**Kick-off: countertop gas stir-fry cooker with a rotating drum**

Our dealers keep asking for a machine that stir-fries in a small restaurant kitchen without a trained wok cook. It turns a heated drum, tumbles the food and tips it out. We expect to sell 500 a year.

**Work.** One batch is 2.5 kg. Drum speed is adjustable up to 43 rpm. The gas burner gives at least 9 kW, with a holding flame below half of that. The drum must stay at its angle when let go. Food tips into a dish up to 100 mm high, in front of the machine. If tipping takes hand effort, 80 N is the limit.

**Place.** At most 650 mm wide and 600 mm deep while cooking, and under a shelf 700 mm above the counter at every angle. Two people lift it into place, so 45 kg at most. Services last four hours in a 40 °C kitchen, with grease and spills. The drum comes off for washing without tools.

**Supplies.** 220 V, 50 Hz, 150 W. Natural gas at 2 kPa, from a hose that fits a G1/2 male thread.

**Safety.** Gas shuts by itself if the flame fails, the drum stalls or mains is lost, and no flame burns while pouring. Nothing restarts by itself when power returns. Any automatic burner control meets EN 298. People lean on things: allow 250 N by hand on whatever they grip, on the drum's rim, the work surface and the cabinet top, and 220 N sideways at the top of the frame.

**Money.** Works cost of €1,100, for a list price near €3,000.

**Shop.** We machine, cut, fold and weld metal, and assemble and gas-test. Regular suppliers cast, mould, press, spin, plate, enamel, wind springs and build circuit boards.

## Design

## What the batch and the cook ask for

A 2.5 kg batch carried up to the drum's 150 mm radius needs 2.5 × 9.81 × 0.15 = 3.7 N m. At 43 rpm the wall's acceleration is about 3 m/s², a third of gravity, so food falls back and tumbles.

The hard load is a hand. 250 N down on the front rim acts 334 mm ahead of the joint between hub and bearing, which makes 83 N m on an overhung drum. The same hand on the end of a 180 mm lever makes 45 N m about the tilt axis.

The drum has a 300 mm mouth and is 270 mm deep. With its mouth 37.5° up it holds about 5 litres below the lip, enough for 2.5 kg of loose food.

## Where the tilt axis goes

Balance asks for a pivot near the centre of mass, about 230 mm back. The rim would then swing on a 290 mm radius and come down to about 30 mm above the counter, through the burner. So the pivot goes forward and low, 80 mm back and 260 mm up. At full pour, 30° down, the rounded lip stands almost plumb over the tray's front edge, and the rim's lowest point is 146 mm above the counter.

The price of this is an estimated 30 N m of weight behind the pivot, or 326 N at the middle of the grip. A tilt motor would need its own reducer, brake and controls, which the €1,100 doesn't allow. A compression spring does it instead. Wire 4 mm, 28 mm across and 31 coils gives 6.1 N/mm. Squeezed 87 mm at the cooking angle it pushes 530 N on a 59 mm arm, 31 N m. The batch lies only 16 mm behind the pivot there and hardly disturbs the balance.

The lever is keyed straight to the right trunnion. A thumb on its ball pushes a rod that moves a hardened 6 mm pin out of one of seven notches. Under 250 N on the ball the pin takes 450 N at its 100 mm radius. The same hand on the upper rim one notch short of full pour, 242 mm ahead of the pivot, makes that about 600 N; at full pour a stop pin takes it. With the hand on the ball, the 16 × 2.5 mm tube sees 250 × 160 / 312 = 128 MPa at the hub.

## One thick column, one thin upright

Gas valves, electrics and balance spring need a 105 mm column. A second one on the right would make the machine 667 mm wide, over the limit. The right side carries only a bearing, the latch's notches and two stop pins, so it is a 24 mm upright, and the width is 586 mm.

Bronze bushes take thrust at both ends, so the cradle ties column and upright together against a sideways push. End float is 1.4 mm, for heat growth and welding error. Channels behind the tray bolts spread their pull up the thin walls.

At full pour a hand's 250 N on the upper rim lands 212 mm ahead of the front feet of column and upright. That makes 53 N m. The cradle's 21 kg, then about 20 mm behind the pivot, and the frame's 17 kg, about 70 mm behind it, hold only 37 N m on those feet. So two toes of 20 mm square bar, welded to the tray's sides, carry a third pair of feet 70 mm further forward. About these the same hand makes 36 N m, and the weight holds about 64. The dish has 396 mm between the toes.

## Turning a drum that hangs over a flame

An inline gear motor with a 60 mm gearhead would end 545 mm in from the rim. With the drum leaned back to 52.5° its end would pass through the counter. A size 030 worm reducer turns the motor sideways, inside the cradle's width. The 60 W motor gives 0.44 N m at 1,300 rpm; 30:1 at 62% efficiency gives 8 N m and 43 rpm, twice what the batch needs.

Two 6204 bearings sit 46 mm apart. The hand on the rim loads them with about 2 kN each, against a static rating near 6.5 kN. The 18 mm spindle nose, in 420 stainless, sees about 190 MPa at its keyway from that hand.

The drum's bottom is estimated at 250 °C. A shield and 12 mm of mineral fibre board stand between it and the bulkhead; bearings and PTFE seal are high-temperature grades. The drum hangs on three studs that turn 20° into keyholes, with sprung balls to hold it while it is scrubbed.

## Fire under the drum

Thirty-six small brass jets spread the flame under the curved heel better than one ring would. Each has a 0.45 mm orifice. At 2 kPa gas leaves at about 73 m/s, so 36 × 0.159 mm² × 73 m/s × 0.8 × 34 MJ/m³ comes to about 11 kW. A low-rate drilling in the valve gives roughly a third of that.

At the cooking angle the drum is 33 mm above the jets. Leaned back for loading it comes within 14 mm of them and about 7 mm of the gas riser, so it must not burn there. A proximity switch at the crank allows heat only with the mouth about 15 to 42° up. It lies in series with the knob's switch and a relay that closes only while the drum turns. An EN 298 control proves the flame, and two normally closed solenoid valves shut the gas.

## Making 500 a year

At this number press tools don't pay. Frame, cradle, hood and covers are 304 sheet, mostly 0.8 to 3 mm, laser-cut and folded with an inside radius equal to the thickness. Corners that carry load are welded; clinched nuts and studs give threads in thin sheet.

The drum is 2 mm DC01 steel, spun in two stages and enamelled. A deep-drawn one needs costly tools, and a stainless one conducts heat about a third as well. The generous 90 mm bottom corner is easy to spin and lets food turn over. Trunnions, spindle and hub are turned. Only knobs, scale ring and grip are moulded. Motor, valves, burner control, switches and bearings are bought.

## Leads and pipes

Electrics sit on a sealed shelf above the gas valves, and both rooms are vented. Motor leads, rated 450 °C, pass through the hollow left trunnion, on the axis, where they only twist. A closed duct takes them to the bulkhead. Gas runs in 10 mm stainless tube under the tray and up the riser, so no hose moves.

## Building and mending it

The burner is welded up and screwed to the tray, then the column is bolted on. The finished cradle slides into the left bush, and the upright closes over the right trunnion. The strut goes in at full pour, where its spring is only 20 mm short of free and pushes 122 N. Shelf and gas train follow, then the cover.

For service the column's cover comes off with two screws. The burner box slides forward after four, and leaves the jets open to a key.

## Check against the brief

- **Batch and speed:** met at 43 rpm, with 8 N m against 3.7; the torque at lower speeds is to be tested.
- **Flame:** about 11 kW and a third of it by calculation; to be tested with the valves' pressure loss.
- **Holding its angle:** met at the latch's seven notches, at most 15° apart, but missed between them: let go there, the drum can drift until the pin drops into the next. A friction brake against this would double the 64 N at the grip, so the buyer is to be asked whether seven angles are enough.
- **Pouring:** a 100 mm dish clears the 146 mm rim. The lip ends 1 mm short of the tray's edge, so sliding food lands in the dish but last drips fall on the tray. To be tested.
- **Hand effort:** 2.5 N m of estimated imbalance and up to 3.4 from a batch at the lip make 64 N at mid-grip, before friction. To be tested.
- **Size:** met; 586 wide, 518 deep at the flatter cooking notch, and 619 high at the worst point of the tilt.
- **Mass:** 38 kg estimated; to be weighed.
- **Four hours at 40 °C:** to be tested, with grease and spills on vents, seals and controls.
- **Washing:** the drum twists off without tools, as long as the worm gear holds the hub still against the sprung balls; to be tested.
- **Supplies:** G1/2 and 220 V met. Motor, valve and burner control add up to about 149 VA, and the board's 5 V supply adds 3 W, so the 150 W isn't shown. It is to be measured, and a smaller motor chosen if it is exceeded.
- **Safety:** every shut-off named has its contact or valve; each to be tested. The burner control is to EN 298. After a loss of mains the board is to keep motor and relay off until the speed knob has stood at its first tick; this too is to be tested. Nothing limits the drum's temperature, so the cook must attend it. Oil left over the flame can catch fire, and protection against that is missed. A hand-reset temperature limiter must join the contacts in series; where it can feel the turning drum, and at what reading it must trip, is to be worked out by trial.
- **Hand loads:** lever tube (128 MPa against about 205 for soft 304), spindle (190 against about 345 for annealed 420) and bearings hold by calculation. The latch, the stop pins and the lever's key, the drum's studs, the single M6 screw that clamps the hub, the 3 mm bulkhead, the tray, the toes' welds, the cabinet top and the sideways push are to be tested. At full pour 250 N on the upper rim, 142 mm ahead of the toes' feet, makes 36 N m against about 64 N m of weight, so the cooker stands under that hand by calculation. A hand on the lever's ball is missed: pushed level to the rear at the cooking angle, 250 N × 0.417 m makes 104 N m about the rear feet, against about 41 of weight; pulled forward at the rearmost notch it makes 109 about the toes' feet, against about 90. Feet further out at both ends, or a fixing to the counter, must be worked out before release.
- **Cost:** not costed; the €1,100 has to be shown from suppliers' prices and the shop's own hours before release. Hand tilt, folded sheet without press tools and the bought gear motor serve it.

The model below has no limiter, and a hand on the lever's ball can tip it. Both must be settled before it is released.

design.py (build123d, millimetres) builds the pieces and their assembly, and ends with product, the parts list, where each made piece names the folder of its shop programs. Its other words: bodies: what moves as one, the first standing still; joins: how the copies of a body hold; joints: a tree, each at 0 in the pose drawn; after: joints that move first; holds_by: the pair that keeps a setting, or hand, or load; flexible: thin and springy; stops: copies that meet at the end of a range; loops: pins that close a linkage; couples: gears, screws, belts and cables; springs: their two ends; cables: drawn only; order: each copy with the way it comes from, and how far; show: about six seconds of the product at work; gas: the working gas of a hot-air engine; carries: the load of its use; yearly: how many are made in a year; spec: the ratings, loads, sizes and flows of such a product; turn: leaves its place by turning; drives: what moves each axis; tools: tool points with their payload; unit: two parts of one bought reducer or screw. Part 1 of 4:

FILE: design.py
"""Countertop gas drum wok: a motor turns the drum, a hand lever tilts it over a jet burner."""

from itertools import pairwise
from math import cos, hypot, radians, sin, tan

from build123d import *


# ---- Frame
FOOT_H = 3
FRAME_TOP = 355
COLUMN_W, COLUMN_D, COLUMN_T = 105, 330, 1.2
TRAY_W, TRAY_FRONT, TRAY_BACK, TRAY_TOP, TRAY_T = 396, -25, 345, 53, 1.5
UPSTAND_H, UPSTAND_FOOT, UPSTAND_T = 7, 10, 1
UPRIGHT_W, UPRIGHT_FRONT, UPRIGHT_BACK, UPRIGHT_T = 24, 5, 315, 1.5
UPRIGHT_X = COLUMN_W + TRAY_W
MID = COLUMN_W + TRAY_W / 2
WALL_X = COLUMN_W - COLUMN_T
# The corners of tray, column and upright carry load: they are welded shut over their whole length and dressed, but drawn open
SEAM = 0.2  # a folded corner has a seam and a bend relief
PANEL_T, COVER_LIP, COVER_PLAY, COVER_SCREW_IN = 1, 17, 0.7, 10  # the covers of column and upright
GASKET_T, GASKET_W = 1, 13  # squeezed by 30% in the cover's play
COVER_SCREW_Z, COVER_PIN_D, COVER_PIN_L = (60, 300), 5, 5
UPRIGHT_SCREW_Z, UPRIGHT_SCREW_Y = (170, 300), (70, 260)
TRAY_BOLT_Y, TRAY_BOLT_Z = (24, 296), (19, 41)
TRAY_BOLTS = [(y, z) for y in TRAY_BOLT_Y for z in TRAY_BOLT_Z]
RAIL_T, RAIL_FOOT, RAIL_H, RAIL_EAR, RAIL_BOLT_IN = 3, 8, 41, 26, 16
CHANNEL_W, CHANNEL_H, CHANNEL_T, DOUBLER_FOOT, DOUBLER_L = 30, 12, 2, 9, 140
FOOT_D, FOOT_STUD = 20, 10
FEET = [(33, 22), (33, 308), (UPRIGHT_X + UPRIGHT_W / 2, 24), (UPRIGHT_X + UPRIGHT_W / 2, 298)]
TOE_W, TOE_FRONT, TOE_BACK, TOE_Y = 20, -12, 47, -48  # front and back from the toe's foot, which keeps a hand on the rim from tipping the cooker
TOES = [(COLUMN_W - TOE_W / 2, TOE_Y), (UPRIGHT_X + TOE_W / 2, TOE_Y)]
CLINCH = {3: (4.2, 6.3, 1.5), 4: (5.4, 7.9, 2), 6: (8.7, 11, 4)}  # self-clinching nuts: hole, body, height
STANDOFF = {3: 4.2, 4: 7.1}
CLEAR = {3: 3.4, 4: 4.5, 5: 5.5, 6: 6.6, 8: 9}
GROMMET_HOLE, GROMMET_BORE = 16, 11

# ---- Controls
PANEL_X = COLUMN_W / 2
BUTTON_Z, SPEED_Z, GAS_Z = 306, 247, 148
BUTTON_HOLE, BUTTON_TRAVEL, POT_HOLE = 19.2, 2, 7.5
DIAL_W, DIAL_DROP, DIAL_T = 80, 48, 1
DIAL_TICKS, DIAL_FIRST, DIAL_STEP = 9, 250, -37.5
TICK_R, TICK_L, TICK_W, TICK_DEPTH = 31, 6, 1.2, 0.3
KNOB_D, KNOB_H, KNOB_WALL, KNOB_FLUTES, KNOB_GAP = 43, 22, 2.5, 24, 1
RING_BASE_D, RING_BASE_T = 80, 6
RING_D, RING_H, RING_WELL = 77, 8, 54
RING_TICKS = (25, 160, 200, 285)
RING_BOSS_R, RING_BOSS_ANGLE, RING_BOSS_D, RING_PILOT_D, RING_PILOT_DEPTH = 32, 60, 7, 2.4, 9
STEM_HOLE, VALVE_SCREW_X = 18, 18
GAS_OFF, GAS_FULL, GAS_LOW = 25, 135, 175
GAS_SKIRT_D, GAS_SKIRT_T, GAS_BAR_W, GAS_BAR_H = 52, 3, 14, 16
GAS_HUB_D, GAS_HUB_L, POT_HUB_D, KNOB_SLIT, KNOB_CLIP_W = 12, 20, 9, 1.2, 4
GAS_STEM, POT_STEM, STEM_SEAT, KNOB_TIGHT = (8, 6.5), (6, 4.5), 6, 0.08  # diameter and size over the flat; depth of the seat
GAS_KNOB_Y = -RING_BASE_T - 5.5

# ---- Tilt axis
PIVOT_Y, PIVOT_Z = 80, 260
TILT_BACK, TILT_POUR = -15, 67.5
BLOCK_W, BLOCK_H, BLOCK_T = 68, 40, UPRIGHT_W - UPRIGHT_T - PANEL_T
BLOCK_BOLTS = [(y, z) for y in (-25, 25) for z in (11, -11)]
JOURNAL_D, JOURNAL_PLAY, JOURNAL_L = 25, 0.25, 39  # pressing the bush in takes 0.05 of the play
BUSH_D, BUSH_TIGHT, BUSH_SEAT, BUSH_L, BUSH_FLANGE_D, BUSH_FLANGE_T = 31, 0.08, 22, 33.3, 38, 3.3
BUSH_LAND, BUSH_RELIEF_D = (11, 21), 26  # the short land takes 1.1 degrees of skew; the reliefs hold grease
THRUST_T = 1  # leaves 1.4 of end float; the hot cradle grows by 0.7
TRUNNION_FLANGE_D, TRUNNION_FLANGE_T, TRUNNION_BORE, TRUNNION_PCD = 55, 6, 11.5, 42
ARM_T, ARM_R, ARM_BORE, ARM_SEAT, ARM_HUB_D, ARM_SPIGOT = 6, 26, 22, 22, 40, 36
ARM_KEY, SET_SCREW_AT, SET_SCREW_L = (6, 18, JOURNAL_L + ARM_SEAT / 2, 3.5), 15, 6  # DIN 6885: width, length, middle, depth in the shaft
CRANK_R, CRANK_W, CRANK_ANGLE, VANE_R, VANE_ENDS = 62, 26, 70, 56, (-22, 5)
ANCHOR_Y, ANCHOR_Z, ANCHOR_T = 310, 314, 3
ANCHOR_STUD_Y, ANCHOR_STUD_Z, ANCHOR_EDGE, ANCHOR_FORK = (-70, 8), (-22, 22), 8, 18
ANCHOR_STUDS = [(y, z) for y in ANCHOR_STUD_Y for z in ANCHOR_STUD_Z]
PIN_D, PIN_PLAY, PIN_SPIGOT, PIN_COLLAR_D, PIN_COLLAR_T, PIN_END = 12, 0.15, 12, 18, 2.5, 3.5
E_CLIP_BORE, E_CLIP_D, E_CLIP_T, E_GROOVE_W = 9, 18.8, 1.1, 1.15  # DIN 6799
EYE_D, EYE_TIP, EYE_REACH, EYE_PLAY, EYE_SEAT_D, EYE_SEAT_T = 24, 13, 24, 0.4, 28, 4
SLEEVE_D, SLEEVE_L, SLEEVE_PLAY, STRUT_D = 18, 136, 0.2, 12
STRUT_SOCKET, STRUT_THREAD, STRUT_PITCH, STRUT_THREAD_L, STRUT_DRILL_L = 16, 10, 1.5, 15, 22
SLEEVE_REACH, SLEEVE_VENT_D, SLEEVE_VENT_AT = 14, 3, 18
# The spring gives 6.1 N/mm, 530 N when cooking; it balances the cradle's 30 N m within 2.5 N m over the whole tilt
BALANCE_WIRE, BALANCE_D, BALANCE_COILS, BALANCE_FREE = 4, 28, 31, 258
SPRING_GUARD_X, SPRING_GUARD_Y, SPRING_GUARD_Z, SPRING_GUARD_FLOOR, SPRING_GUARD_TAB = 62, (50, 326), (282, 350), 160, 18
SPRING_GUARD_STUDS = [(y, SPRING_GUARD_Z[0] - 11) for y in (190, 300)]
THIN_T = 0.8  # guards, duct and drive cover
SENSOR_Y, SENSOR_HOLES, SENSOR_STANDOFF = 47, [(20, -5), (20, 5)], 14

# ---- Lever: u runs down the rod from the pivot
LEVER_LEAN, GRIP_X = 29, 43  # the grip's axis from the upright: fingers have 31 there, and 25 at the quadrant
LEVER_TURN = LEVER_LEAN - 90
TUBE_D, TUBE_WALL, TUBE_FROM, TUBE_TO = 16, 2.5, -131, 90
ROD_D, ROD_HOLE, ROD_FROM, ROD_TO, ROD_PITCH, ROD_THREAD_L = 10, 10.2, -180, 110, 1.5, 15
BALL_D, BALL_FLAT = 35, 15
GRIP_L, GRIP_STEP, GRIP_D, GRIP_FLANGE_D, GRIP_FLANGE_T = 80, 36, (21.5, 23, 24), 33, 5.5
GRIP_GLUE = 0.1
LEVER_COLLAR_D, LEVER_COLLAR_T, LEVER_COLLAR_SEAT = 29, 5, 3
COLLAR_TOP = TUBE_FROM + LEVER_COLLAR_SEAT - LEVER_COLLAR_T
PLUNGER_WIRE, PLUNGER_SPRING_D, PLUNGER_COILS, PLUNGER_FREE = 1, 13, 7, 46
PLUNGER_FITTED = COLLAR_TOP - ROD_FROM - ROD_THREAD_L
LATCH_D, LATCH_L, LATCH_U, LATCH_TRAVEL, LATCH_PLAY = 6, 45, 100, 12, 0.5  # ISO 8734 pin
TONGUE_TO, TONGUE_W, WELD_PLAY = 124, 26, 0.3
QUADRANT_R, QUADRANT_T, QUADRANT_ENDS, QUADRANT_WINDOW = 107, 6, (-97, 27), (46, 78)
NOTCHES = (TILT_BACK, 0, 15, 30, 45, 60, TILT_POUR)
STOP_D, STOP_L, STOP_U, PIN_TIGHT = 8, 16, 90, 0.02  # ISO 8734 pins

# ---- Cradle and hood: x from the drum's middle, y and z as in the frame
CRADLE_HALF, CRADLE_TOP, CRADLE_BACK, SIDE_T, APRON_T = 193, 375, 298, 2, 1.5
BROW, CHIN, JAW = (35, CRADLE_TOP), (-16, 269), (-3, 251)
LEDGE_W = 36
SIDE_KNEE = (36, 208)  # behind the baffle
BACK_T, BACK_FOOT, LIP_L, LIP_FALL = 1.5, 172, 22, 20
BACK_Y = CRADLE_BACK - BACK_T
BAFFLE = [(0, 247), (43, 189), (237, 168), (262, 203), (150, 227), (42, 227), (42, 252), (22, 263)]
BAFFLE_T, BAFFLE_RIM, BAFFLE_LIP = 1.2, 18, 9
APRON_OPENING, HOOD_OPENING = 162, 158
GUARD_X, GUARD_DOWN, GUARD_HALF, GUARD_T, GUARD_STANDOFF = 122, 81, 145, 1, 8
HOOD_HALF, HOOD_TOP_HALF, HOOD_EAVES, HOOD_TOP, HOOD_FRONT, HOOD_T = 172, 105, 495, 545, 64, 1
HOOD_FOOT, HOOD_SCREW_X, HOOD_SCREW_Y = 15, 163.5, (125, 205)
DUCT_FRONT, DUCT_H, DUCT_W, DUCT_TAB, DUCT_VENTS = 46, 60, 32, 17, (135, 195)
DUCT_STUDS = [(y, PIVOT_Z + DUCT_H / 2 + 10) for y in (90, 230)]
CLIP_STUD_Y, CLIP_D, CLIP_REACH = (150, 225), 11, 13
CLIP_STUDS = [(y, PIVOT_Z + CLIP_REACH) for y in CLIP_STUD_Y]
CRADLE_EARTH_AT = (200, 278)
WINDOW_HALF, WINDOW_FOOT, WINDOW_TOP = 124, 190, 464
FLUE_SLOTS, FLUE_PITCH, FLUE_Z, FLUE_L, FLUE_W = 11, 18, 505, 60, 10
CHIMNEY_Y, CHIMNEY_TOP, FIREWALL_T = 332, 470, 1  # chimney and slots give the flue 140 cm2
COVER_LEFT, COVER_RIGHT, COVER_T = -137, HOOD_HALF, THIN_T
COVER_REAR, COVER_HEEL, COVER_KNEE, COVER_TOP, COVER_FLANGE, COVER_FLOOR = 440, 172, 300, 356, 18, 59
DRIVE_SCREW_X = (-105, 15, 140)

# ---- Drum: s runs in along the axis from the rim
RIM_Y, RIM_Z, ELEVATION = 45, 442, 37.5
MOUTH_D, RIM_D, DRUM_L, DRUM_T, DRUM_CORNER, RIM_ROUND = 300, 350, 270, 2, 90, 6
COLLAR_D, COLLAR_W = 348, 18
RIB_FROM, RIB_TIP, RIB_HEEL, RIB_T = 144, (147, 127), (205, 48), 3

# ---- Drive
DRUM_FOOT_D, DRUM_FOOT_T, PILOT_D, PILOT_L, PILOT_PLAY = 100, 6, 44, 4, 0.4
BAYONET_R, BAYONET_ANGLES, BAYONET_TURN, BAYONET_SLOT, BAYONET_EYE, BAYONET_PLAY = 38, (90, 210, 330), 20, 8, 14, 0.2
STUD_SPIGOT, STUD_HEAD_D, STUD_HEAD_T = 6, 13, 3
DETENT_R, DETENT_TURN, DETENT_D, DETENT_L, DETENT_BALL, DETENT_RISE, DETENT_SEAT = 41, 45, 8, 9, 6.5, 1.5, 5.5
HUB_S, HUB_D, HUB_T, HUB_BOSS, HUB_BORE = DRUM_L + DRUM_FOOT_T, 100, 6, 30, 18
HUB_WASHER_D, HUB_WASHER_T, COUNTERSINK_D = 25, 5, 13.5
SHIELD_S, SHIELD_T, SHIELD_HALF, SHIELD_WINGS, SHIELD_TOP, SHIELD_FOOT = 279, 1, 120, (155, 22), 84, -48
SHIELD_POSTS = [(x, y) for x in (-84, 84) for y in (-30, 12)]
BULKHEAD_S, BULKHEAD_T, BULKHEAD_BELOW, BULKHEAD_ABOVE, BULKHEAD_HUMP, BULKHEAD_LEADS = 291, 3, 52, 44, 50, (175, -6)
BEARING_BORE, BEARING_D, BEARING_W = 20, 47, 14  # 6204
BEARING_S = (291, 337)
SEAT_END = BEARING_S[1] + BEARING_W + 1
SPACER_BORE, SPACER_PLAY = 42, 0.2
SEAL_D, SEAL_W, SEAL_TIGHT = 42, 7, 0.08  # DIN 3760 30 x 42 x 7
CIRCLIP_GROOVE_D, CIRCLIP_GROOVE_W, CIRCLIP_T = 49.5, 2, 1.75  # DIN 472
HOUSING_S, HOUSING_NOSE_D, HOUSING_D, HOUSING_WAIST, HOUSING_FLANGE_T = 283.5, 52, 80, 54, 8
REDUCER_S, REDUCER_W, REDUCER_SPIGOT, REDUCER_SPIGOT_H, REDUCER_PCD, REDUCER_BORE = 358.5, 58, 55, 2.5, 65, 14  # size 030 worm reducer
HOUSING_BOLTS = [(0, REDUCER_PCD / 2), (0, -REDUCER_PCD / 2), (REDUCER_PCD / 2, 0), (-REDUCER_PCD / 2, 0)]
WORM_OFFSET, WORM_RATIO, MOTOR_FACE, MOTOR_D, MOTOR_L = 30, 30, 55, 90, 127
WORM_S = REDUCER_S + REDUCER_W / 2
SPINDLE_S, SPINDLE_END, SPINDLE_SHOULDER, SPINDLE_THREAD_L, CENTRE_D, SEAT_TIGHT, SHAFT_PLAY = HUB_S + 0.5, 414, 25, 15, 3, 0.01, 0.02
HUB_KEY, REDUCER_KEY = (6, 12, 284, 3.5), (5, 36, 386, 3)  # DIN 6885: width, length, middle, depth in the shaft

# ---- Burner
BURNER_X, BOX_W, BOX_FRONT, BOX_BACK, BOX_T = 318, 168, 68, 177, 1.2
BOX_FOOT, BOX_EAVES, BOX_TOP, BOX_LEAN = 55.5, 140, 151, 7
BOX_SCREW_Y, BOX_SCREW_Z, SIGHT_HOLE = 104, (86, 112), (161, 86)
JETS_Y, JET_FILES, JET_ROWS, JET_PITCH = 117, 9, 4, (16, 21)
JET_H, JET_HEAD_D, JET_HEAD_H, JET_D = 22, 10, 9, 8
JET_THREAD, JET_THREAD_PITCH, JET_THREAD_L, JET_RELIEF_W = 5, 0.5, 6, 0.9
JET_BORE, JET_BORE_DEPTH, JET_THROAT_D, JET_THROAT_DEPTH, JET_AIR_D, JET_AIR_AT = 5.1, 20, 2, 22.5, 3, 6
JET_KEY, JET_KEY_DEPTH = 5, 5  # the port is a socket for a hexagon key
JET_FEED_D, JET_FEED_DEPTH, JET_ORIFICE = 2.5, 3, 0.45  # 36 jets burn 11 kW of natural gas at 2 kPa
MANIFOLD_W, MANIFOLD_H, MANIFOLD_T, JET_PLATE_T, MANIFOLD_TOP = 80, 20, 2, 6, 138
LEG_T, LEG_FOOT, LEG_SCREW_IN, LEG_SCREW_Y = 5, 28, 18, 28
MANIFOLD_L = BOX_W - 2 * (BOX_T + LEG_T)
POST_Y, POST_D, POST_TOP, POST_COLLAR_D, POST_COLLAR = 204, 26, 176, 38, (138, 162)
POST_SPIGOT_D, POST_PITCH, POST_SPIGOT_L, POST_BORE, POST_BORE_TOP, POST_THREAD_L = 20, 1.5, 13, 11.8, 160, 14
POST_FLATS, POST_FLATS_L, RELIEF_W = 22, 10, 3
FEED_D, FEED_HOLE, FEED_Y, FEED_Z, FEED_BEND = 12, 12.2, 138, 73, 24
PROBES_X, PROBES_Y, PROBE_Z, PROBE_PITCH, PROBE_T = 262, 165, 122, 16, 3
PROBE_REACH, PROBE_THREAD_L, SPARK_RISE, FLAME_ROD_RISE = 14, 10, 4.5, 8  # the tips stand over the ports of the last row
LEAD_HOLE = (168, 27)

# ---- Gas train and electrics
PIPE_D, PIPE_WALL, PIPE_BEND, PIPE_Z, PIPE_SOCKET = 10, 1, 25, 22, 12
G14, G12 = (13.16, 1.337), (20.96, 1.814)  # ISO 228 pipe threads
VALVE_PORT_Y, VALVE_DROP, VALVE_BACK, SOLENOID_L, ELBOW_REACH = 42, 36, 88, 100, 30
VALVE_HALF, VALVE_PLUG_D, LOW_RATE_D = 15, 24, 1.6
INLET_D, INLET_T, INLET_NECK, INLET_OUT, INLET_BORE, INLET_PCD = 50, 6, 6, 16, 8, 38
PORT_D, PORT_L, PORT_PLAY, O_RING_CORD, O_GROOVE_D, O_GROOVE_W, O_GROOVE_AT = 16, 12, 0.1, 2, 12.8, 2.65, 7
GLAND_AT, FUSE_AT, FUSE_HOLE, EARTH_AT, PLUG_AT = (42, 262), (42, 305), 12.2, (300, 240), (80, 388)
VENT_W, VENT_L, VENT_PITCH = 5, 50, 12
SHELF_Z, SHELF_STUDS = 213, [(y, 194) for y in (40, 150, 235)]
SHELF_GAP, SHELF_GROMMET, SHELF_SEAL_T, SHELF_SQUEEZE = 3.5, (86, 70), 4, 0.9
BOARD_AT, BOARD_W, BOARD_L, BOARD_T, BOARD_STANDOFF = (7, 112), 64, 150, 1.6, 8
BOARD_HOLES = [(x, y) for x in (5, BOARD_W - 5) for y in (5, BOARD_L - 5)]
BOARD_Z = SHELF_Z - COLUMN_T + BOARD_STANDOFF
PLUGS = {"mains": (10, 126), "burner": (54, 122), "motor": (54, 85.6), "pot": (22, 7), "tacho": (42, 6)}
PLUG_PITCH = 7.62
CAPACITOR_AT, BURNER_CONTROL_AT, TERMINALS_AT, LUG_X = (42, 96), (42, 48), (42, 288), 26


def polar(r, angle):
    return (r * cos(radians(angle)), r * sin(radians(angle)))


def turned(point, angle):
    return tuple(Vector(point).rotate(Axis.Z, angle))[:2]


def facing(x, y, z, way):
    """A place whose Z points along way."""
    return Plane((x, y, z), z_dir=way).location


def relief_d(d, pitch):
    """Of the groove behind a thread."""
    return round(d - 1.45 * pitch, 1)


def square(pcd):
    return [polar(pcd / 2, 45 + 90 * k) for k in range(4)]


RIGHT, LEFT, BACK, FRONT, UP, DOWN = (1, 0, 0), (-1, 0, 0), (0, 1, 0), (0, -1, 0), (0, 0, 1), (0, 0, -1)
INWARD = Vector(0, *polar(1, -ELEVATION))
DRUM_AXIS = Plane((0, RIM_Y, RIM_Z), x_dir=LEFT, z_dir=INWARD)
FACE_DOWN = (Vector(0, *CHIN) - Vector(0, *BROW)).normalized()
APRON_FACE = Plane((0, *BROW), x_dir=RIGHT, z_dir=Vector(RIGHT).cross(FACE_DOWN))
APRON_L = hypot(CHIN[0] - BROW[0], CHIN[1] - BROW[1])
LIP = Plane((0, BACK_Y, BACK_FOOT), x_dir=RIGHT, z_dir=(0, *polar(1, 90 - LIP_FALL)))
CRADLE = Pos(MID, 0, 0)
LEVER_X = MID + CRADLE_HALF + JOURNAL_L
CRANK_X = MID - CRADLE_HALF - JOURNAL_L
ROD_X = UPRIGHT_X + UPRIGHT_W + GRIP_X
ROD_WAY = Vector(0, *polar(1, LEVER_TURN))
STOP_PINS = [turned((STOP_U, side * (TONGUE_W + STOP_D) / 2), LEVER_TURN + tilt) for side, tilt in ((-1, TILT_BACK), (1, TILT_POUR))]
STRUT_X = (CRANK_X + WALL_X - ANCHOR_T) / 2
CRANK_PIN = Vector(STRUT_X, PIVOT_Y, PIVOT_Z) + Vector(0, *polar(CRANK_R, CRANK_ANGLE))
ANCHOR_PIN = Vector(STRUT_X, ANCHOR_Y, ANCHOR_Z)
BALANCE_WAY = (ANCHOR_PIN - CRANK_PIN).normalized()
BALANCE_FITTED = (ANCHOR_PIN - CRANK_PIN).length - EYE_REACH - SLEEVE_REACH
PIN_GROOVE_AT = PIN_COLLAR_T + EYE_D + 2 * EYE_PLAY
STUDS = [polar(BAYONET_R, angle) for angle in BAYONET_ANGLES]
DETENTS = [polar(DETENT_R, angle + DETENT_TURN) for angle in BAYONET_ANGLES]
JETS = [(JET_PITCH[0] * (i - (JET_FILES - 1) / 2), JET_PITCH[1] * (k - (JET_ROWS - 1) / 2)) for i in range(JET_FILES) for k in range(JET_ROWS)]
LEG_SCREWS = [(BURNER_X + side * (BOX_W / 2 - BOX_T - LEG_SCREW_IN), JETS_Y + y) for side in (-1, 1) for y in (-LEG_SCREW_Y, LEG_SCREW_Y)]
LUGS = [(x + side * LUG_X, y) for x, y in (CAPACITOR_AT, BURNER_CONTROL_AT, TERMINALS_AT) for side in (-1, 1)]


def on_drum(s, x=0, y=0):
    return CRADLE * DRUM_AXIS.location * Pos(x, y, s)


def on_pivot(x, y=0, z=0):
    return Plane.YZ.shift_origin((0, PIVOT_Y + y, PIVOT_Z + z)).offset(x).location


def on_rod(u):
    return Plane(Vector(ROD_X, PIVOT_Y, PIVOT_Z) + ROD_WAY * u, x_dir=RIGHT, z_dir=ROD_WAY).location


def on_strut(pin, way):
    return Plane(pin, x_dir=RIGHT, z_dir=BALANCE_WAY * way).location


def in_side(s, v):
    """y and z of a point that lies s in from the rim and v above the drum's axis."""
    return tuple(DRUM_AXIS.from_local_coords((0, v, s)))[1:]


def above_axis(s, y):
    """How far above the drum's axis the plane at s reaches y."""
    return (y - RIM_Y - s * cos(radians(ELEVATION))) / sin(radians(ELEVATION))


def on_panel(z, y=0, x=0):
    return Pos(PANEL_X + x, y, z) * Plane.XZ.location


def crossing(plane):
    """Where the drum's axis passes a plane, in that plane's coordinates."""
    return tuple(plane.to_local_coords(plane.intersect(Axis(DRUM_AXIS.origin, INWARD))))[:2]


def hood_front_y(z, s=HOOD_FRONT):
    return RIM_Y + (s + (z - RIM_Z) * sin(radians(ELEVATION))) / cos(radians(ELEVATION))


def behind(places, depth):
    """The far side of a sheet, facing the other way."""
    return [place * Pos(0, 0, -depth) * Rot(180, 0, 0) for place in places]


COLUMN_PINS, COLUMN_SCREWS = ([facing(COVER_SCREW_IN, y, z, BACK) for z in COVER_SCREW_Z] for y in (COLUMN_T, COLUMN_D))
UPRIGHT_SCREW_X = UPRIGHT_X + UPRIGHT_W - COVER_SCREW_IN
UPRIGHT_SCREWS = [*(facing(UPRIGHT_SCREW_X, UPRIGHT_BACK, z, BACK) for z in UPRIGHT_SCREW_Z), *(facing(UPRIGHT_SCREW_X, y, FOOT_H, DOWN) for y in UPRIGHT_SCREW_Y)]
RING_BOSSES = [polar(RING_BOSS_R, RING_BOSS_ANGLE + half) for half in (0, 180)]
HOOD_SCREWS = [facing(side * HOOD_SCREW_X, y, CRADLE_TOP - SIDE_T, DOWN) for side in (-1, 1) for y in HOOD_SCREW_Y]
GUARD_SCREWS = [APRON_FACE.location * Pos(side * GUARD_X, GUARD_DOWN) * Rot(180, 0, 0) for side in (-1, 1)]
DRIVE_SCREWS = [*(facing(x, CHIMNEY_Y + FIREWALL_T + COVER_T, COVER_TOP + COVER_FLANGE / 2 + 1, BACK) for x in DRIVE_SCREW_X),
                *(LIP.location * Pos(x, LIP_L - 9, -COVER_T) * Rot(180, 0, 0) for x in DRIVE_SCREW_X)]
FIREWALL_FOOT = above_axis(BULKHEAD_S, CRADLE_BACK)
FIREWALL = [(CHIMNEY_Y, CHIMNEY_TOP), in_side(BULKHEAD_S, above_axis(BULKHEAD_S, CHIMNEY_Y)), in_side(BULKHEAD_S, FIREWALL_FOOT)]


# ---- Features

def flange(flat, a, b, length, t, angle=90, relief=(0, 0), inset=(0, 0), taper=(0, 0)):
    """Edge flange, inside radius t. The flat's outer face lies on the plane, its metal to the left of a-b; sizes go to the outer corner.
    relief shortens the bend at a and b, inset the flange, taper its tip. Gives the flange's plane, which starts at b."""
    a, b = flat.from_local_coords(a), flat.from_local_coords(b)
    along, span, setback = (b - a).normalized(), (b - a).length, 2 * t * tan(radians(angle / 2))
    out = along.cross(flat.z_dir)
    section = Plane(a, x_dir=out, z_dir=-along)
    with BuildSketch(section) as edge:
        Polygon((-setback, 0), (t, 0), (t, t), (-setback, t), align=None)
    extrude(edge.sketch, span, dir=along, mode=Mode.SUBTRACT)
    with BuildSketch(section.offset(-relief[0])) as bend:
        with Locations((-setback, 2 * t)):
            Circle(2 * t)
            Circle(t, mode=Mode.SUBTRACT)
            Polygon((0, 0), *(polar(4 * t, -90 + angle * k / 2) for k in range(3)), align=None, mode=Mode.INTERSECT)
    extrude(bend.sketch, span - sum(relief), dir=along)
    leaf = Plane(b, x_dir=-along, z_dir=flat.z_dir * cos(radians(angle)) - out * sin(radians(angle)))
    root = setback / length
    with BuildSketch(leaf) as wall:
        Polygon((inset[1] + taper[1] * root, setback), (span - inset[0] - taper[0] * root, setback),
                (span - inset[0] - taper[0], length), (inset[1] + taper[1], length), align=None)
    extrude(wall.sketch, t, dir=leaf.z_dir)
    return leaf


def pan(flat, width, height, depth, t):
    """A flat with four flanges; those along its height cover the corners."""
    with BuildSketch(flat) as floor:
        Rectangle(width, height, align=Align.MIN)
    extrude(floor.sketch, t)
    corners = [(0, 0), (width, 0), (width, height), (0, height), (0, 0)]
    for k, (a, b) in enumerate(pairwise(corners)):
        flange(flat, a, b, depth, t, relief=(2 * t, 2 * t), inset=(0, 0) if k % 2 else (t + SEAM, t + SEAM))


def strip(plane, corners, t):
    """Section of a folded strip, inside radius t: one face through the corners, the metal to their left."""
    ways = [(Vector(b) - Vector(a)).normalized() for a, b in pairwise(corners)]
    lefts = [Vector(-way.Y, way.X) for way in ways]
    mitres = [lefts[0], *((p + q) / (1 + p.dot(q)) for p, q in pairwise(lefts)), lefts[-1]]
    far = [Vector(corner) + mitre * t for corner, mitre in zip(corners, mitres)]
    with BuildSketch(plane) as section:
        Polygon(*corners, *far[::-1], align=None)
        for k, (p, q) in enumerate(pairwise(ways), 1):
            inner, outer = (far[k], corners[k]) if p.cross(q).Z > 0 else (corners[k], far[k])
            fillet(section.vertices().sort_by_distance(inner)[0], t)
            fillet(section.vertices().sort_by_distance(outer)[0], 2 * t)
    return section.sketch


def turn(*profile):
    """Revolves a profile of (diameter, z) about Z."""
    with BuildSketch(Plane.XZ) as section:
        Polygon(*((d / 2, z) for d, z in profile), align=None)
    revolve(section.sketch, Axis.Z)


def holes(places, d, depth=4):
    with Locations(*places):
        Hole(d / 2, depth)


def slots(plane, middles, length, width, angle=0, depth=4):
    with BuildSketch(plane) as cut:
        with Locations(*middles):
            SlotOverall(length, width, rotation=angle)
    extrude(cut.sketch, depth, both=True, mode=Mode.SUBTRACT)


def rod(d, z0, z1, place=Location(), mode=Mode.ADD):
    with Locations(place * Pos(0, 0, (z0 + z1) / 2)):
        Cylinder(d / 2, abs(z1 - z0), mode=mode)


def bore(d, z0, z1, place=Location()):
    rod(d, z0, z1, place, Mode.SUBTRACT)


def drilled(d, z0, z1, place=Location(), point=118):
    """A blind hole from z0 to z1, with the drill's point beyond."""
    tip = z1 + (1 if z1 > z0 else -1) * d / 2 / tan(radians(point / 2))
    with BuildSketch(Plane(place * Plane.XZ.location)) as section:
        Polygon((0, z0), (d / 2, z0), (d / 2, z1), (0, tip), align=None)
    revolve(section.sketch, Axis(place.position, Plane(place).z_dir), mode=Mode.SUBTRACT)


def hexagon(af, z0, z1, place=Location(), mode=Mode.ADD):
    with BuildSketch(Plane(place).offset(z0)) as section:
        RegularPolygon(af / 2, 6, major_radius=False)
    extrude(section.sketch, z1 - z0, mode=mode)


def block(x, y, z, mode=Mode.ADD):
    with Locations((x[0], y[0], z[0])):
        Box(x[1] - x[0], y[1] - y[0], z[1] - z[0], align=Align.MIN, mode=mode)


def flatted(d, flat, z0, z1, mode=Mode.ADD, taper=0):
    """A control stem, or its socket, with one flat."""
    with BuildSketch(Plane.XY.offset(z0)) as section:
        Circle(d / 2)
        with Locations((0, d / 2 - flat)):
            Rectangle(d, d, align=(Align.CENTER, Align.MIN), mode=Mode.INTERSECT)
    extrude(section.sketch, z1 - z0, taper=taper, mode=mode)


def keyway_reach(d, key):
    """From the axis to the floor of a hub's keyway, DIN 6885."""
    return d / 2 + key[0] - key[3] + 0.3


def keyway(d, key, z0, z1):
    block((0, keyway_reach(d, key)), (-key[0] / 2, key[0] / 2), (z0, z1), Mode.SUBTRACT)


def sector(r, start, end):
    with BuildSketch() as fan:
        with BuildLine():
            rim = CenterArc((0, 0), r, start, end - start)
            Polyline(rim @ 1, (0, 0), rim @ 0)
        make_face()
    return fan.sketch


def row(count, pitch, middle=0):
    return [middle + pitch * (k - (count - 1) / 2) for k in range(count)]


# ---- Frame

def make_tray():
    with BuildPart() as tray:
        pan(Plane((COLUMN_W, TRAY_FRONT, TRAY_TOP), x_dir=BACK, z_dir=DOWN), TRAY_BACK - TRAY_FRONT, TRAY_W, TRAY_TOP - FOOT_H, TRAY_T)
        holes([facing(x, y, z, RIGHT) for x in (COLUMN_W, UPRIGHT_X) for y, z in TRAY_BOLTS], CLEAR[6])
        holes([facing(COLUMN_W, POST_Y, PIPE_Z, RIGHT)], PIPE_D + 4)
        holes([facing(COLUMN_W, *LEAD_HOLE, RIGHT)], GROMMET_HOLE + 8)
        holes([Pos(x, y, TRAY_TOP) for x, y in LEG_SCREWS], CLEAR[5])
        holes([Pos(BURNER_X, POST_Y, TRAY_TOP)], POST_SPIGOT_D + 0.5)
        holes([Pos(PROBES_X, LEAD_HOLE[0], TRAY_TOP)], GROMMET_HOLE)
    return tray.part


def make_upstand():
    """Keeps spills from running off the tray's rear edge."""
    with BuildPart() as upstand:
        extrude(strip(Plane.YZ, [(-UPSTAND_FOOT, 0), (0, 0), (0, UPSTAND_H)], UPSTAND_T), TRAY_W / 2 - 2 * TRAY_T, both=True)
    return upstand.part


def make_tray_rail():
    """Ties column and upright together under the tray"""
    half = TRAY_W / 2 - TRAY_T
    with BuildPart() as rail:
        extrude(strip(Plane.XY, [(half, -RAIL_EAR), (half, 0), (-half, 0), (-half, -RAIL_EAR)], RAIL_T), RAIL_H, dir=UP)
        holes([facing(x, -RAIL_BOLT_IN, z - RAIL_FOOT, RIGHT) for x in (-half, half) for z in TRAY_BOLT_Z], CLEAR[6])
    return rail.part


def channel(length, nuts):
    """A stiffener along y, with holes for self-clinching nuts."""
    half = CHANNEL_W / 2
    extrude(strip(Plane.XZ, [(-half, CHANNEL_H), (-half, 0), (half, 0), (half, CHANNEL_H)], CHANNEL_T), length, dir=BACK)
    holes([(0, y) for y in nuts], CLINCH[6][0])


def make_doubler():
    """Spreads the pull of two tray bolts up the wall"""
    with BuildPart() as doubler:
        channel(DOUBLER_L, [z - DOUBLER_FOOT for z in TRAY_BOLT_Z])
    return doubler.part


def make_foot_rail():
    """Carries the column on its feet; its ends are tacked to the front and rear walls"""
    with BuildPart() as rail:
        channel(COLUMN_D - 2 * COLUMN_T, [y - COLUMN_T for _, y in FEET[:2]])
    return rail.part


def make_toe():
    """Carries a foot forward, beside the dish; z = 0 bears on that foot."""
    with BuildPart() as toe:
        block((-TOE_W / 2, TOE_W / 2), (TOE_FRONT, TOE_BACK), (0, TOE_W))
        fillet(toe.edges().filter_by(Axis.Z).group_by(Axis.Y)[0], 5)
        chamfer(toe.edges().group_by(Axis.Z)[-1], 1)
        bore(6, 0, FOOT_STUD + 2)
        drilled(5, 0, FOOT_STUD + 5, point=140)
    return toe.part


def pivot_holes(x):
    holes([on_pivot(x)], BUSH_D + 0.5)
    holes([on_pivot(x, y, z) for y, z in BLOCK_BOLTS], CLEAR[6])


def column_studs():
    return [facing(COLUMN_W, y, z, LEFT) for y, z in [*((ANCHOR_Y + y, ANCHOR_Z + z) for y, z in ANCHOR_STUDS), *SHELF_STUDS, *SPRING_GUARD_STUDS]]


def sensor_posts():
    return [facing(COLUMN_W, PIVOT_Y + SENSOR_Y + y, PIVOT_Z + z, LEFT) for y, z in SENSOR_HOLES]


def make_column():
    with BuildPart() as column:
        pan(Plane((COLUMN_W, COLUMN_D, FOOT_H), x_dir=FRONT, z_dir=LEFT), COLUMN_D, FRAME_TOP - FOOT_H, COLUMN_W, COLUMN_T)
        # Front: button, speed pot, gas knob
        holes([on_panel(BUTTON_Z)], BUTTON_HOLE)
        holes([on_panel(SPEED_Z)], POT_HOLE)
        holes([on_panel(GAS_Z)], STEM_HOLE)
        holes([on_panel(GAS_Z, x=x) for x in (-VALVE_SCREW_X, VALVE_SCREW_X)], CLEAR[4])
        holes([on_panel(GAS_Z) * Pos(boss) for boss in RING_BOSSES], CLEAR[3])
        # Inner wall
        pivot_holes(COLUMN_W)
        holes([facing(COLUMN_W, y, z, RIGHT) for y, z in TRAY_BOLTS], CLEAR[6])
        holes([facing(COLUMN_W, POST_Y, PIPE_Z, RIGHT)], PIPE_D + 4)
        holes([facing(COLUMN_W, *LEAD_HOLE, RIGHT)], GROMMET_HOLE)
        holes([*column_studs(), facing(COLUMN_W, *EARTH_AT, LEFT)], 4)
        holes(sensor_posts(), STANDOFF[3])
        # Back and floor: gas inlet, gland, fuse and vents; those of the gas room reach up to its ceiling
        holes([on_panel(GAS_Z, COLUMN_D)], PORT_D + 1)
        holes([on_panel(GAS_Z, COLUMN_D) * Pos(screw) for screw in square(INLET_PCD)], CLEAR[5])
        holes([facing(GLAND_AT[0], COLUMN_D, GLAND_AT[1], BACK)], 16.3)
        holes([facing(FUSE_AT[0], COLUMN_D, FUSE_AT[1], BACK)], FUSE_HOLE)
        slots(Plane.XZ.offset(-COLUMN_D), [(58, z) for z in (*row(6, VENT_PITCH, 55), *row(3, VENT_PITCH, 193), 284, *row(2, VENT_PITCH, 334))], VENT_L, VENT_W)
        holes(COLUMN_SCREWS, CLEAR[4])
        holes([Pos(x, y, FOOT_H) for x, y in FEET[:2]], CLEAR[6])
    return column.part


def make_column_cover():
    """Hooks on two pins at the front and is screwed from behind"""
    with BuildPart() as cover:
        inside = COLUMN_T + COVER_PLAY
        pan(Plane((0, inside, FOOT_H + COLUMN_T), x_dir=BACK, z_dir=RIGHT), COLUMN_D - COLUMN_T - inside, FRAME_TOP - FOOT_H - COLUMN_T - inside, COVER_LIP, PANEL_T)
        holes(COLUMN_PINS, COVER_PIN_D + COVER_PLAY)
        holes(COLUMN_SCREWS, CLINCH[4][0])
    return cover.part


def make_cover_gasket():
    """Keeps what is spilt on the column out of its seam"""
    ends = COLUMN_T + 2 * PANEL_T
    with BuildPart() as gasket:
        block((2 * PANEL_T, 2 * PANEL_T + GASKET_W), (ends, COLUMN_D - ends), (0, GASKET_T))
    return gasket.part


def make_upright():
    with BuildPart() as upright:
        pan(Plane((UPRIGHT_X, UPRIGHT_FRONT, FOOT_H), x_dir=BACK, z_dir=RIGHT), UPRIGHT_BACK - UPRIGHT_FRONT, FRAME_TOP - FOOT_H, UPRIGHT_W, UPRIGHT_T)
        pivot_holes(UPRIGHT_X)
        holes([facing(UPRIGHT_X, y, z, RIGHT) for y, z in TRAY_BOLTS], CLEAR[6])
        holes(UPRIGHT_SCREWS, CLEAR[4])
        holes([Pos(x, y, FOOT_H) for x, y in FEET[2:]], CLINCH[6][0])
    return upright.part


def make_upright_cover():
    """Outer face of the upright"""
    t, x = UPRIGHT_T, UPRIGHT_X + UPRIGHT_W
    width, height = UPRIGHT_BACK - UPRIGHT_FRONT - 2 * t - COVER_PLAY, FRAME_TOP - FOOT_H - 2 * t - COVER_PLAY
    flat = Plane((x, UPRIGHT_BACK - t, FOOT_H + t), x_dir=FRONT, z_dir=LEFT)
    with BuildPart() as cover:
        pan(flat, width, height, COVER_LIP, PANEL_T)
        holes(UPRIGHT_SCREWS, CLINCH[4][0])
        holes([on_pivot(x)], BUSH_D)
        holes([on_pivot(x, y, z) for y, z in BLOCK_BOLTS], CLEAR[6])
        # The lower lip is notched round the nuts of the feet
        for _, y in FEET[2:]:
            block((UPRIGHT_X, x - 4 * t), (y - 8, y + 8), (0, FOOT_H + 3 * t), Mode.SUBTRACT)
    return cover.part


def make_partition():
    """Shelf for the electrics, above the gas valves"""
    t, gap = COLUMN_T, SHELF_GAP
    flat = Plane((gap, gap, SHELF_Z), x_dir=BACK, z_dir=DOWN)
    length, width = COLUMN_D - 2 * gap, WALL_X - gap
    with BuildPart() as shelf:
        with BuildSketch(flat):
            Rectangle(length, width, align=Align.MIN)
        extrude(amount=t)
        flange(flat, (length, width), (0, width), 27, t)
        flange(flat, (0, 0), (length, 0), 10, t)
        # Room for the cover's lip to come off its pins
        block((0, COVER_LIP + 3), (0, gap + COVER_PIN_L + 1), (0, SHELF_Z), Mode.SUBTRACT)
        holes([facing(WALL_X, y, z, LEFT) for y, z in SHELF_STUDS], CLEAR[4])
        holes([Pos(*SHELF_GROMMET, SHELF_Z)], GROMMET_HOLE)
        holes([Pos(BOARD_AT[0] + x, BOARD_AT[1] + y, SHELF_Z) for x, y in BOARD_HOLES], STANDOFF[3], 2)
        holes([Pos(x, y, SHELF_Z) for x, y in LUGS], CLINCH[3][0], 2)
    return shelf.part


def make_shelf_seal():
    """Lies on the partition's three free edges and presses on walls and cover, so that no gas rises to the electrics"""
    front, rear, left = COLUMN_T - SHELF_SQUEEZE, COLUMN_D - COLUMN_T + SHELF_SQUEEZE, PANEL_T - SHELF_SQUEEZE
    with BuildPart() as seal:
        block((left, WALL_X), (front, rear), (0, SHELF_SEAL_T))
        block((BOARD_AT[0] + 2, WALL_X), (15, COLUMN_D - 12), (0, SHELF_SEAL_T), Mode.SUBTRACT)
        # Steps for the cover's lips
        block((0, COVER_LIP), (0, front + COVER_PLAY + PANEL_T), (0, SHELF_SEAL_T), Mode.SUBTRACT)
        block((0, COVER_LIP), (rear - PANEL_T, COLUMN_D), (0, SHELF_SEAL_T), Mode.SUBTRACT)
    return seal.part


# ---- Tilt axis

def make_pivot_block():
    with BuildPart() as pivot:
        block((-BLOCK_W / 2, BLOCK_W / 2), (-BLOCK_H / 2, BLOCK_H / 2), (0, BLOCK_T))
        fillet(pivot.edges().filter_by(Axis.Z), 3)
        bore(BUSH_D, 0, BLOCK_T)
        chamfer(pivot.edges().filter_by(GeomType.CIRCLE).filter_by(lambda e: e.radius > 10), 0.5)
        holes(BLOCK_BOLTS, CLEAR[6], BLOCK_T)
    return pivot.part


def make_bush():
    """Takes thrust at both ends, so that the cradle ties column and upright together."""
    d, (near, far) = BUSH_D + BUSH_TIGHT, BUSH_LAND
    with BuildPart() as bush:
        turn((BUSH_RELIEF_D + 1, -BUSH_FLANGE_T), (BUSH_FLANGE_D, -BUSH_FLANGE_T), (BUSH_FLANGE_D, 0), (d, 0), (d, BUSH_SEAT), (BUSH_D - 1, BUSH_SEAT + 2), (BUSH_D - 1, BUSH_L),
             (BUSH_RELIEF_D + 0.6, BUSH_L), (BUSH_RELIEF_D, BUSH_L - 0.3), (BUSH_RELIEF_D, far + 1), (JOURNAL_D, far), (JOURNAL_D, near), (BUSH_RELIEF_D, near - 1), (BUSH_RELIEF_D, 0.5 - BUSH_FLANGE_T))
    return bush.part


def make_thrust_washer():
    with BuildPart() as washer:
        rod(BUSH_FLANGE_D, 0, THRUST_T)
        bore(JOURNAL_D + 0.6, 0, THRUST_T)
    return washer.part


def make_trunnion():
    """z = 0 is the cradle's outer face."""
    d, seat, back, end = JOURNAL_D - JOURNAL_PLAY, ARM_BORE - SHAFT_PLAY, -SIDE_T - TRUNNION_FLANGE_T, JOURNAL_L + ARM_SEAT
    width, length, middle, depth = ARM_KEY
    with BuildPart() as trunnion:
        turn((TRUNNION_BORE + 2, back), (TRUNNION_FLANGE_D, back), (TRUNNION_FLANGE_D, -SIDE_T), (d, -SIDE_T), (d, JOURNAL_L - 0.3), (d - 0.6, JOURNAL_L), (seat, JOURNAL_L),
             (seat, end - 0.5), (seat - 1, end), (TRUNNION_BORE + 2, end), (TRUNNION_BORE, end - 1), (TRUNNION_BORE, back + 1))
        slots(Plane.YZ.offset(ARM_BORE / 2), [(0, middle)], length, width, 90, depth)
        holes(square(TRUNNION_PCD), CLEAR[6], -back)
    return trunnion.part


def arm_hub(length):
    """Keyed on a trunnion, with one set screw on the key and one on the shaft; its bore is reamed after welding. z = 0 is its thrust face."""
    turn((ARM_BORE + 0.6, 0), (ARM_SPIGOT - 1, 0), (ARM_SPIGOT, 0.5), (ARM_SPIGOT, ARM_T), (ARM_HUB_D, ARM_T), (ARM_HUB_D, length), (ARM_BORE, length), (ARM_BORE, 0.3))
    keyway(ARM_BORE, ARM_KEY, 0, length)
    for way in (RIGHT, BACK):
        bore(6, 0, ARM_HUB_D, facing(0, 0, SET_SCREW_AT, way))


def make_crank_hub():
    with BuildPart() as hub:
        arm_hub(ARM_SEAT)
    return hub.part


def make_lever_hub():
    """The lever's tube lies in the slot across its end."""
    length = ROD_X - LEVER_X
    with BuildPart() as hub:
        arm_hub(length)
        with Locations(Pos(0, 0, length) * Rot(0, 0, LEVER_TURN)):
            Box(2 * ARM_HUB_D, TUBE_D + WELD_PLAY, TUBE_D, mode=Mode.SUBTRACT)
    return hub.part


def make_crank():
    """Arm of the balance strut; its vane leaves the tilt switch as the mouth drops below 15 degrees, and at the rearmost notch, where the drum lies close over the jets."""
    with BuildPart() as crank:
        with BuildSketch() as plate:
            add(sector(VANE_R, *VANE_ENDS))
            fillet(plate.vertices().filter_by(lambda v: hypot(v.X, v.Y) > 1), 3)
            Circle(ARM_R)
            with Locations(polar(CRANK_R / 2, CRANK_ANGLE)):
                SlotCenterToCenter(CRANK_R, CRANK_W, rotation=CRANK_ANGLE)
        extrude(amount=ARM_T)
        holes([(0, 0)], ARM_SPIGOT + WELD_PLAY, ARM_T)
        holes([polar(CRANK_R, CRANK_ANGLE)], PIN_SPIGOT + WELD_PLAY, ARM_T)
    return crank.part


def make_spring_anchor():
    with BuildPart() as anchor:
        with BuildSketch():
            Polygon(*(ANCHOR_STUDS[k] for k in (0, 2, 3, 1)), align=None)
            offset(amount=ANCHOR_EDGE)
            # Forked round the spring
            with Locations((ANCHOR_STUD_Y[0], 0)):
                SlotOverall(2 * (-ANCHOR_STUD_Y[0] - SLEEVE_REACH), ANCHOR_FORK, mode=Mode.SUBTRACT)
        extrude(amount=ANCHOR_T)
        holes(ANCHOR_STUDS, CLEAR[4])
        holes([(0, 0)], PIN_SPIGOT + WELD_PLAY)
    return anchor.part


def make_spring_pin():
    d, near, far, end = PIN_D - PIN_PLAY, PIN_GROOVE_AT, PIN_GROOVE_AT + E_GROOVE_W, PIN_GROOVE_AT + PIN_END
    with BuildPart() as pin:
        turn((0, 0.5 - ANCHOR_T), (PIN_SPIGOT - 1, 0.5 - ANCHOR_T), (PIN_SPIGOT, 1 - ANCHOR_T), (PIN_SPIGOT, 0), (PIN_COLLAR_D, 0), (PIN_COLLAR_D, PIN_COLLAR_T), (d, PIN_COLLAR_T),
             (d, near), (E_CLIP_BORE, near), (E_CLIP_BORE, far), (d, far), (d, end - 0.5), (d - 1, end), (0, end))
    return pin.part


def strut_end(reach, length):
    """An eye, the spring's seat at that reach from it, and a guide of that length; z = 0 is the pin."""
    end = reach + length
    turn((0, -EYE_TIP), (EYE_D - 4, -EYE_TIP), (EYE_D, 2 - EYE_TIP), (EYE_D, reach - EYE_SEAT_T), (EYE_SEAT_D, reach - EYE_SEAT_T), (EYE_SEAT_D, reach),
         (SLEEVE_D, reach), (SLEEVE_D, end - 3), (SLEEVE_D - 2, end), (0, end))
    holes([facing(0, 0, 0, RIGHT)], PIN_D, EYE_D)


def make_strut_eye():
    end = EYE_REACH + STRUT_SOCKET
    with BuildPart() as eye:
        strut_end(EYE_REACH, STRUT_SOCKET)
        bore(STRUT_THREAD, end, end - STRUT_SOCKET - 1)
        drilled(STRUT_THREAD - STRUT_PITCH, end, end - STRUT_DRILL_L)
    return eye.part


def make_strut_sleeve():
    """Guides the spring outside and the rod inside, so that even a broken spring stays in place and still bears."""
    with BuildPart() as sleeve:
        strut_end(SLEEVE_REACH, SLEEVE_L)
        drilled(STRUT_D + SLEEVE_PLAY, SLEEVE_REACH + SLEEVE_L, SLEEVE_REACH)
        holes([facing(0, 0, SLEEVE_VENT_AT, RIGHT)], SLEEVE_VENT_D, SLEEVE_D)
    return sleeve.part


def make_strut_rod():
    """z = 0 bears on the eye."""
    relief = relief_d(STRUT_THREAD, STRUT_PITCH)
    with BuildPart() as bar:
        turn((0, -STRUT_THREAD_L), (STRUT_THREAD - 2, -STRUT_THREAD_L), (STRUT_THREAD, 1 - STRUT_THREAD_L), (STRUT_THREAD, -RELIEF_W), (relief, -RELIEF_W), (relief, 0),
             (STRUT_D, 0), (STRUT_D, SLEEVE_L - 1), (STRUT_D - 2, SLEEVE_L), (0, SLEEVE_L))
    return bar.part


def make_spring_guard():
    """Walls crank and strut off from the wires"""
    (front, rear), (low, high) = SPRING_GUARD_Y, SPRING_GUARD_Z
    run = rear - SPRING_GUARD_FLOOR
    with BuildPart() as guard:
        extrude(strip(Plane.XZ.offset(-rear), [(SPRING_GUARD_X, high), (SPRING_GUARD_X, low), (WALL_X - THIN_T, low), (WALL_X - THIN_T, low - SPRING_GUARD_TAB)], THIN_T), run, dir=FRONT)
        block((SPRING_GUARD_X, SPRING_GUARD_X + THIN_T), (front, rear), (low + 6, high))
        holes([facing(WALL_X, y, z, LEFT) for y, z in SPRING_GUARD_STUDS], CLEAR[4])
    return guard.part


def make_coil(outer, wire, length):
    with BuildPart() as spring:
        rod(outer, 0, length)
        bore(outer - 2 * wire, 0, length)
    return spring.part


def make_balance_spring():
    return make_coil(BALANCE_D, BALANCE_WIRE, BALANCE_FITTED)


def make_plunger_spring():
    return make_coil(PLUNGER_SPRING_D, PLUNGER_WIRE, PLUNGER_FITTED)

def make_quadrant():
    near, far = QUADRANT_WINDOW
    with BuildPart() as quadrant:
        with BuildSketch() as window:
            add(sector(far, LEVER_TURN + TILT_BACK, LEVER_TURN + TILT_POUR))
            Circle(near, mode=Mode.SUBTRACT)
            fillet(window.vertices(), 6)
        with BuildSketch() as plate:
            add(sector(QUADRANT_R, *QUADRANT_ENDS))
            fillet(plate.vertices().filter_by(lambda v: hypot(v.X, v.Y) > 1), 6)
            RectangleRounded(BLOCK_W, BLOCK_H + 4, 6)
            add(window.sketch, mode=Mode.SUBTRACT)
            for tilt in NOTCHES:
                with Locations(Rot(0, 0, LEVER_TURN + tilt) * Pos(LATCH_U + LATCH_TRAVEL / 2, 0)):
                    SlotCenterToCenter(LATCH_TRAVEL, LATCH_D + LATCH_PLAY, mode=Mode.SUBTRACT)
        extrude(plate.sketch, QUADRANT_T, dir=UP)
        holes([(0, 0)], BUSH_D, QUADRANT_T)
        holes(BLOCK_BOLTS, 6, QUADRANT_T)
        holes(STOP_PINS, STOP_D - PIN_TIGHT, QUADRANT_T)
    return quadrant.part


def make_lever_plate():
    """Guides the latch pin close to the quadrant, and meets the stop pins."""
    with BuildPart() as lever:
        with BuildSketch():
            Circle(ARM_R)
            with Locations(Rot(0, 0, LEVER_TURN) * Pos(TONGUE_TO / 2, 0)):
                RectangleRounded(TONGUE_TO, TONGUE_W, 6)
            # The slot's ends stop the plunger
            with Locations(Rot(0, 0, LEVER_TURN) * Pos(LATCH_U + LATCH_TRAVEL / 2, 0)):
                SlotOverall(LATCH_TRAVEL + LATCH_D, LATCH_D + LATCH_PLAY, mode=Mode.SUBTRACT)
        extrude(amount=ARM_T)
        holes([(0, 0)], ARM_SPIGOT + WELD_PLAY, ARM_T)
    return lever.part


def make_lever_tube():
    with BuildPart() as tube:
        rod(TUBE_D, 0, TUBE_TO - TUBE_FROM)
        bore(TUBE_D - 2 * TUBE_WALL, 0, TUBE_TO - TUBE_FROM)
    return tube.part


def make_plunger():
    length = ROD_TO - ROD_FROM
    with BuildPart() as plunger:
        turn((0, 0), (ROD_D - 2, 0), (ROD_D, 1), (ROD_D, length - 1), (ROD_D - 2, length), (0, length))
        holes([facing(0, 0, LATCH_U - ROD_FROM, RIGHT)], LATCH_D - PIN_TIGHT, ROD_D)
    return plunger.part


def make_lever_collar():
    seat = LEVER_COLLAR_T - LEVER_COLLAR_SEAT
    with BuildPart() as collar:
        turn((ROD_HOLE, 0), (LEVER_COLLAR_D - 1, 0), (LEVER_COLLAR_D, 0.5), (LEVER_COLLAR_D, LEVER_COLLAR_T), (TUBE_D + 0.3, LEVER_COLLAR_T), (TUBE_D + 0.3, seat), (ROD_HOLE, seat))
    return collar.part


def make_grip():
    """z = 0 is the top; the lever collar lies in its cup."""
    cup, (low, middle, high) = LEVER_COLLAR_T - 1, GRIP_D
    with BuildPart() as grip:
        turn((LEVER_COLLAR_D + 0.4, 0), (GRIP_FLANGE_D, 0), (GRIP_FLANGE_D - 0.6, GRIP_FLANGE_T), (high + 0.5, GRIP_FLANGE_T + 1), (high, GRIP_L - GRIP_STEP), (middle, GRIP_L - GRIP_STEP),
             (low, GRIP_L - 1), (low - 2, GRIP_L), (TUBE_D + GRIP_GLUE, GRIP_L), (TUBE_D + GRIP_GLUE, cup), (LEVER_COLLAR_D + 0.2, cup))
    return grip.part


# ---- Cradle

def make_side(hand):
    flat = Plane((hand * CRADLE_HALF, 0, 0), x_dir=(0, -hand, 0), z_dir=(-hand, 0, 0))
    wall = Plane.YZ.offset(hand * CRADLE_HALF)
    ends = [(-hand * y, CRADLE_TOP) for y in (BROW[0], BACK_Y)]
    with BuildPart() as side:
        with BuildSketch(wall) as outline:
            Polygon(BROW, CHIN, JAW, SIDE_KNEE, (BACK_Y, BACK_FOOT + 3), (BACK_Y, CRADLE_TOP), align=None)
            add(strip(Plane.XY, [BROW, CHIN, JAW], APRON_T), mode=Mode.SUBTRACT)
            Polygon(BROW, (BROW[0] + 2, CRADLE_TOP), (BROW[0] + 2, CRADLE_TOP - 2 * SIDE_T), (BROW[0] - 4, CRADLE_TOP - 2 * SIDE_T), align=None, mode=Mode.SUBTRACT)
        extrude(outline.sketch.faces().sort_by(SortBy.AREA)[-1], SIDE_T, dir=flat.z_dir)
        short = (0, 2) if hand < 0 else (2, 0)
        flange(flat, *ends[::hand], LEDGE_W, SIDE_T, relief=short, inset=short)
        holes([wall.location * Pos(PIVOT_Y, PIVOT_Z)], JOURNAL_D + 0.2)
        holes([wall.location * Pos(PIVOT_Y + y, PIVOT_Z + z) for y, z in square(TRUNNION_PCD)], 6)
        holes(HOOD_SCREWS, CLEAR[4])
        if hand < 0:
            holes([wall.location * Pos(y, z) for y, z in (*CLIP_STUDS, *DUCT_STUDS, CRADLE_EARTH_AT)], 4)
            # Room air enters the cable duct from outside
            slots(wall, [(y, PIVOT_Z - DUCT_H / 3) for y in DUCT_VENTS], VENT_L, VENT_W)
    return side.part


def make_left_side():
    return make_side(-1)


def make_right_side():
    return make_side(1)


def make_left_baffle():
    flat, t = Plane.YZ.offset(SIDE_T - CRADLE_HALF), BAFFLE_T
    with BuildPart() as baffle:
        with BuildSketch(flat):
            Polygon(*BAFFLE, align=None)
        extrude(amount=t)
        flange(flat, BAFFLE[0], BAFFLE[1], BAFFLE_RIM, t, relief=(0, 1.5), inset=(0, 1.5))
        sill = flange(flat, BAFFLE[1], BAFFLE[2], BAFFLE_RIM, t, relief=(1.5, 3), inset=(1.5, 3))
        run = (Vector(BAFFLE[2]) - Vector(BAFFLE[1])).length - 1.5
        flange(sill, (run, BAFFLE_RIM), (3, BAFFLE_RIM), BAFFLE_LIP, t)
    return baffle.part


def make_right_baffle():
    with BuildPart() as baffle:
        add(make_left_baffle())
        mirror(about=Plane.YZ, mode=Mode.REPLACE)
    return baffle.part


def make_apron():
    with BuildPart() as apron:
        extrude(strip(Plane.YZ, [BROW, CHIN, JAW], APRON_T), CRADLE_HALF, both=True)
        holes([APRON_FACE.location * Pos(*crossing(APRON_FACE))], 2 * APRON_OPENING, 2)
        holes(GUARD_SCREWS, CLEAR[3])
    return apron.part


def make_flame_guard():
    """Keeps the flame off the apron"""
    flat = APRON_FACE.offset(APRON_T + GUARD_STANDOFF - GUARD_T)
    with BuildPart() as guard:
        with BuildSketch(flat) as plate:
            with Locations((0, APRON_L)):
                Rectangle(2 * GUARD_HALF, 62, align=(Align.CENTER, Align.MAX))
            fillet(plate.vertices(), 5)
            with Locations(crossing(flat)):
                Circle(APRON_OPENING, mode=Mode.SUBTRACT)
        extrude(amount=GUARD_T)
        holes(GUARD_SCREWS, STANDOFF[3], 12)
    return guard.part
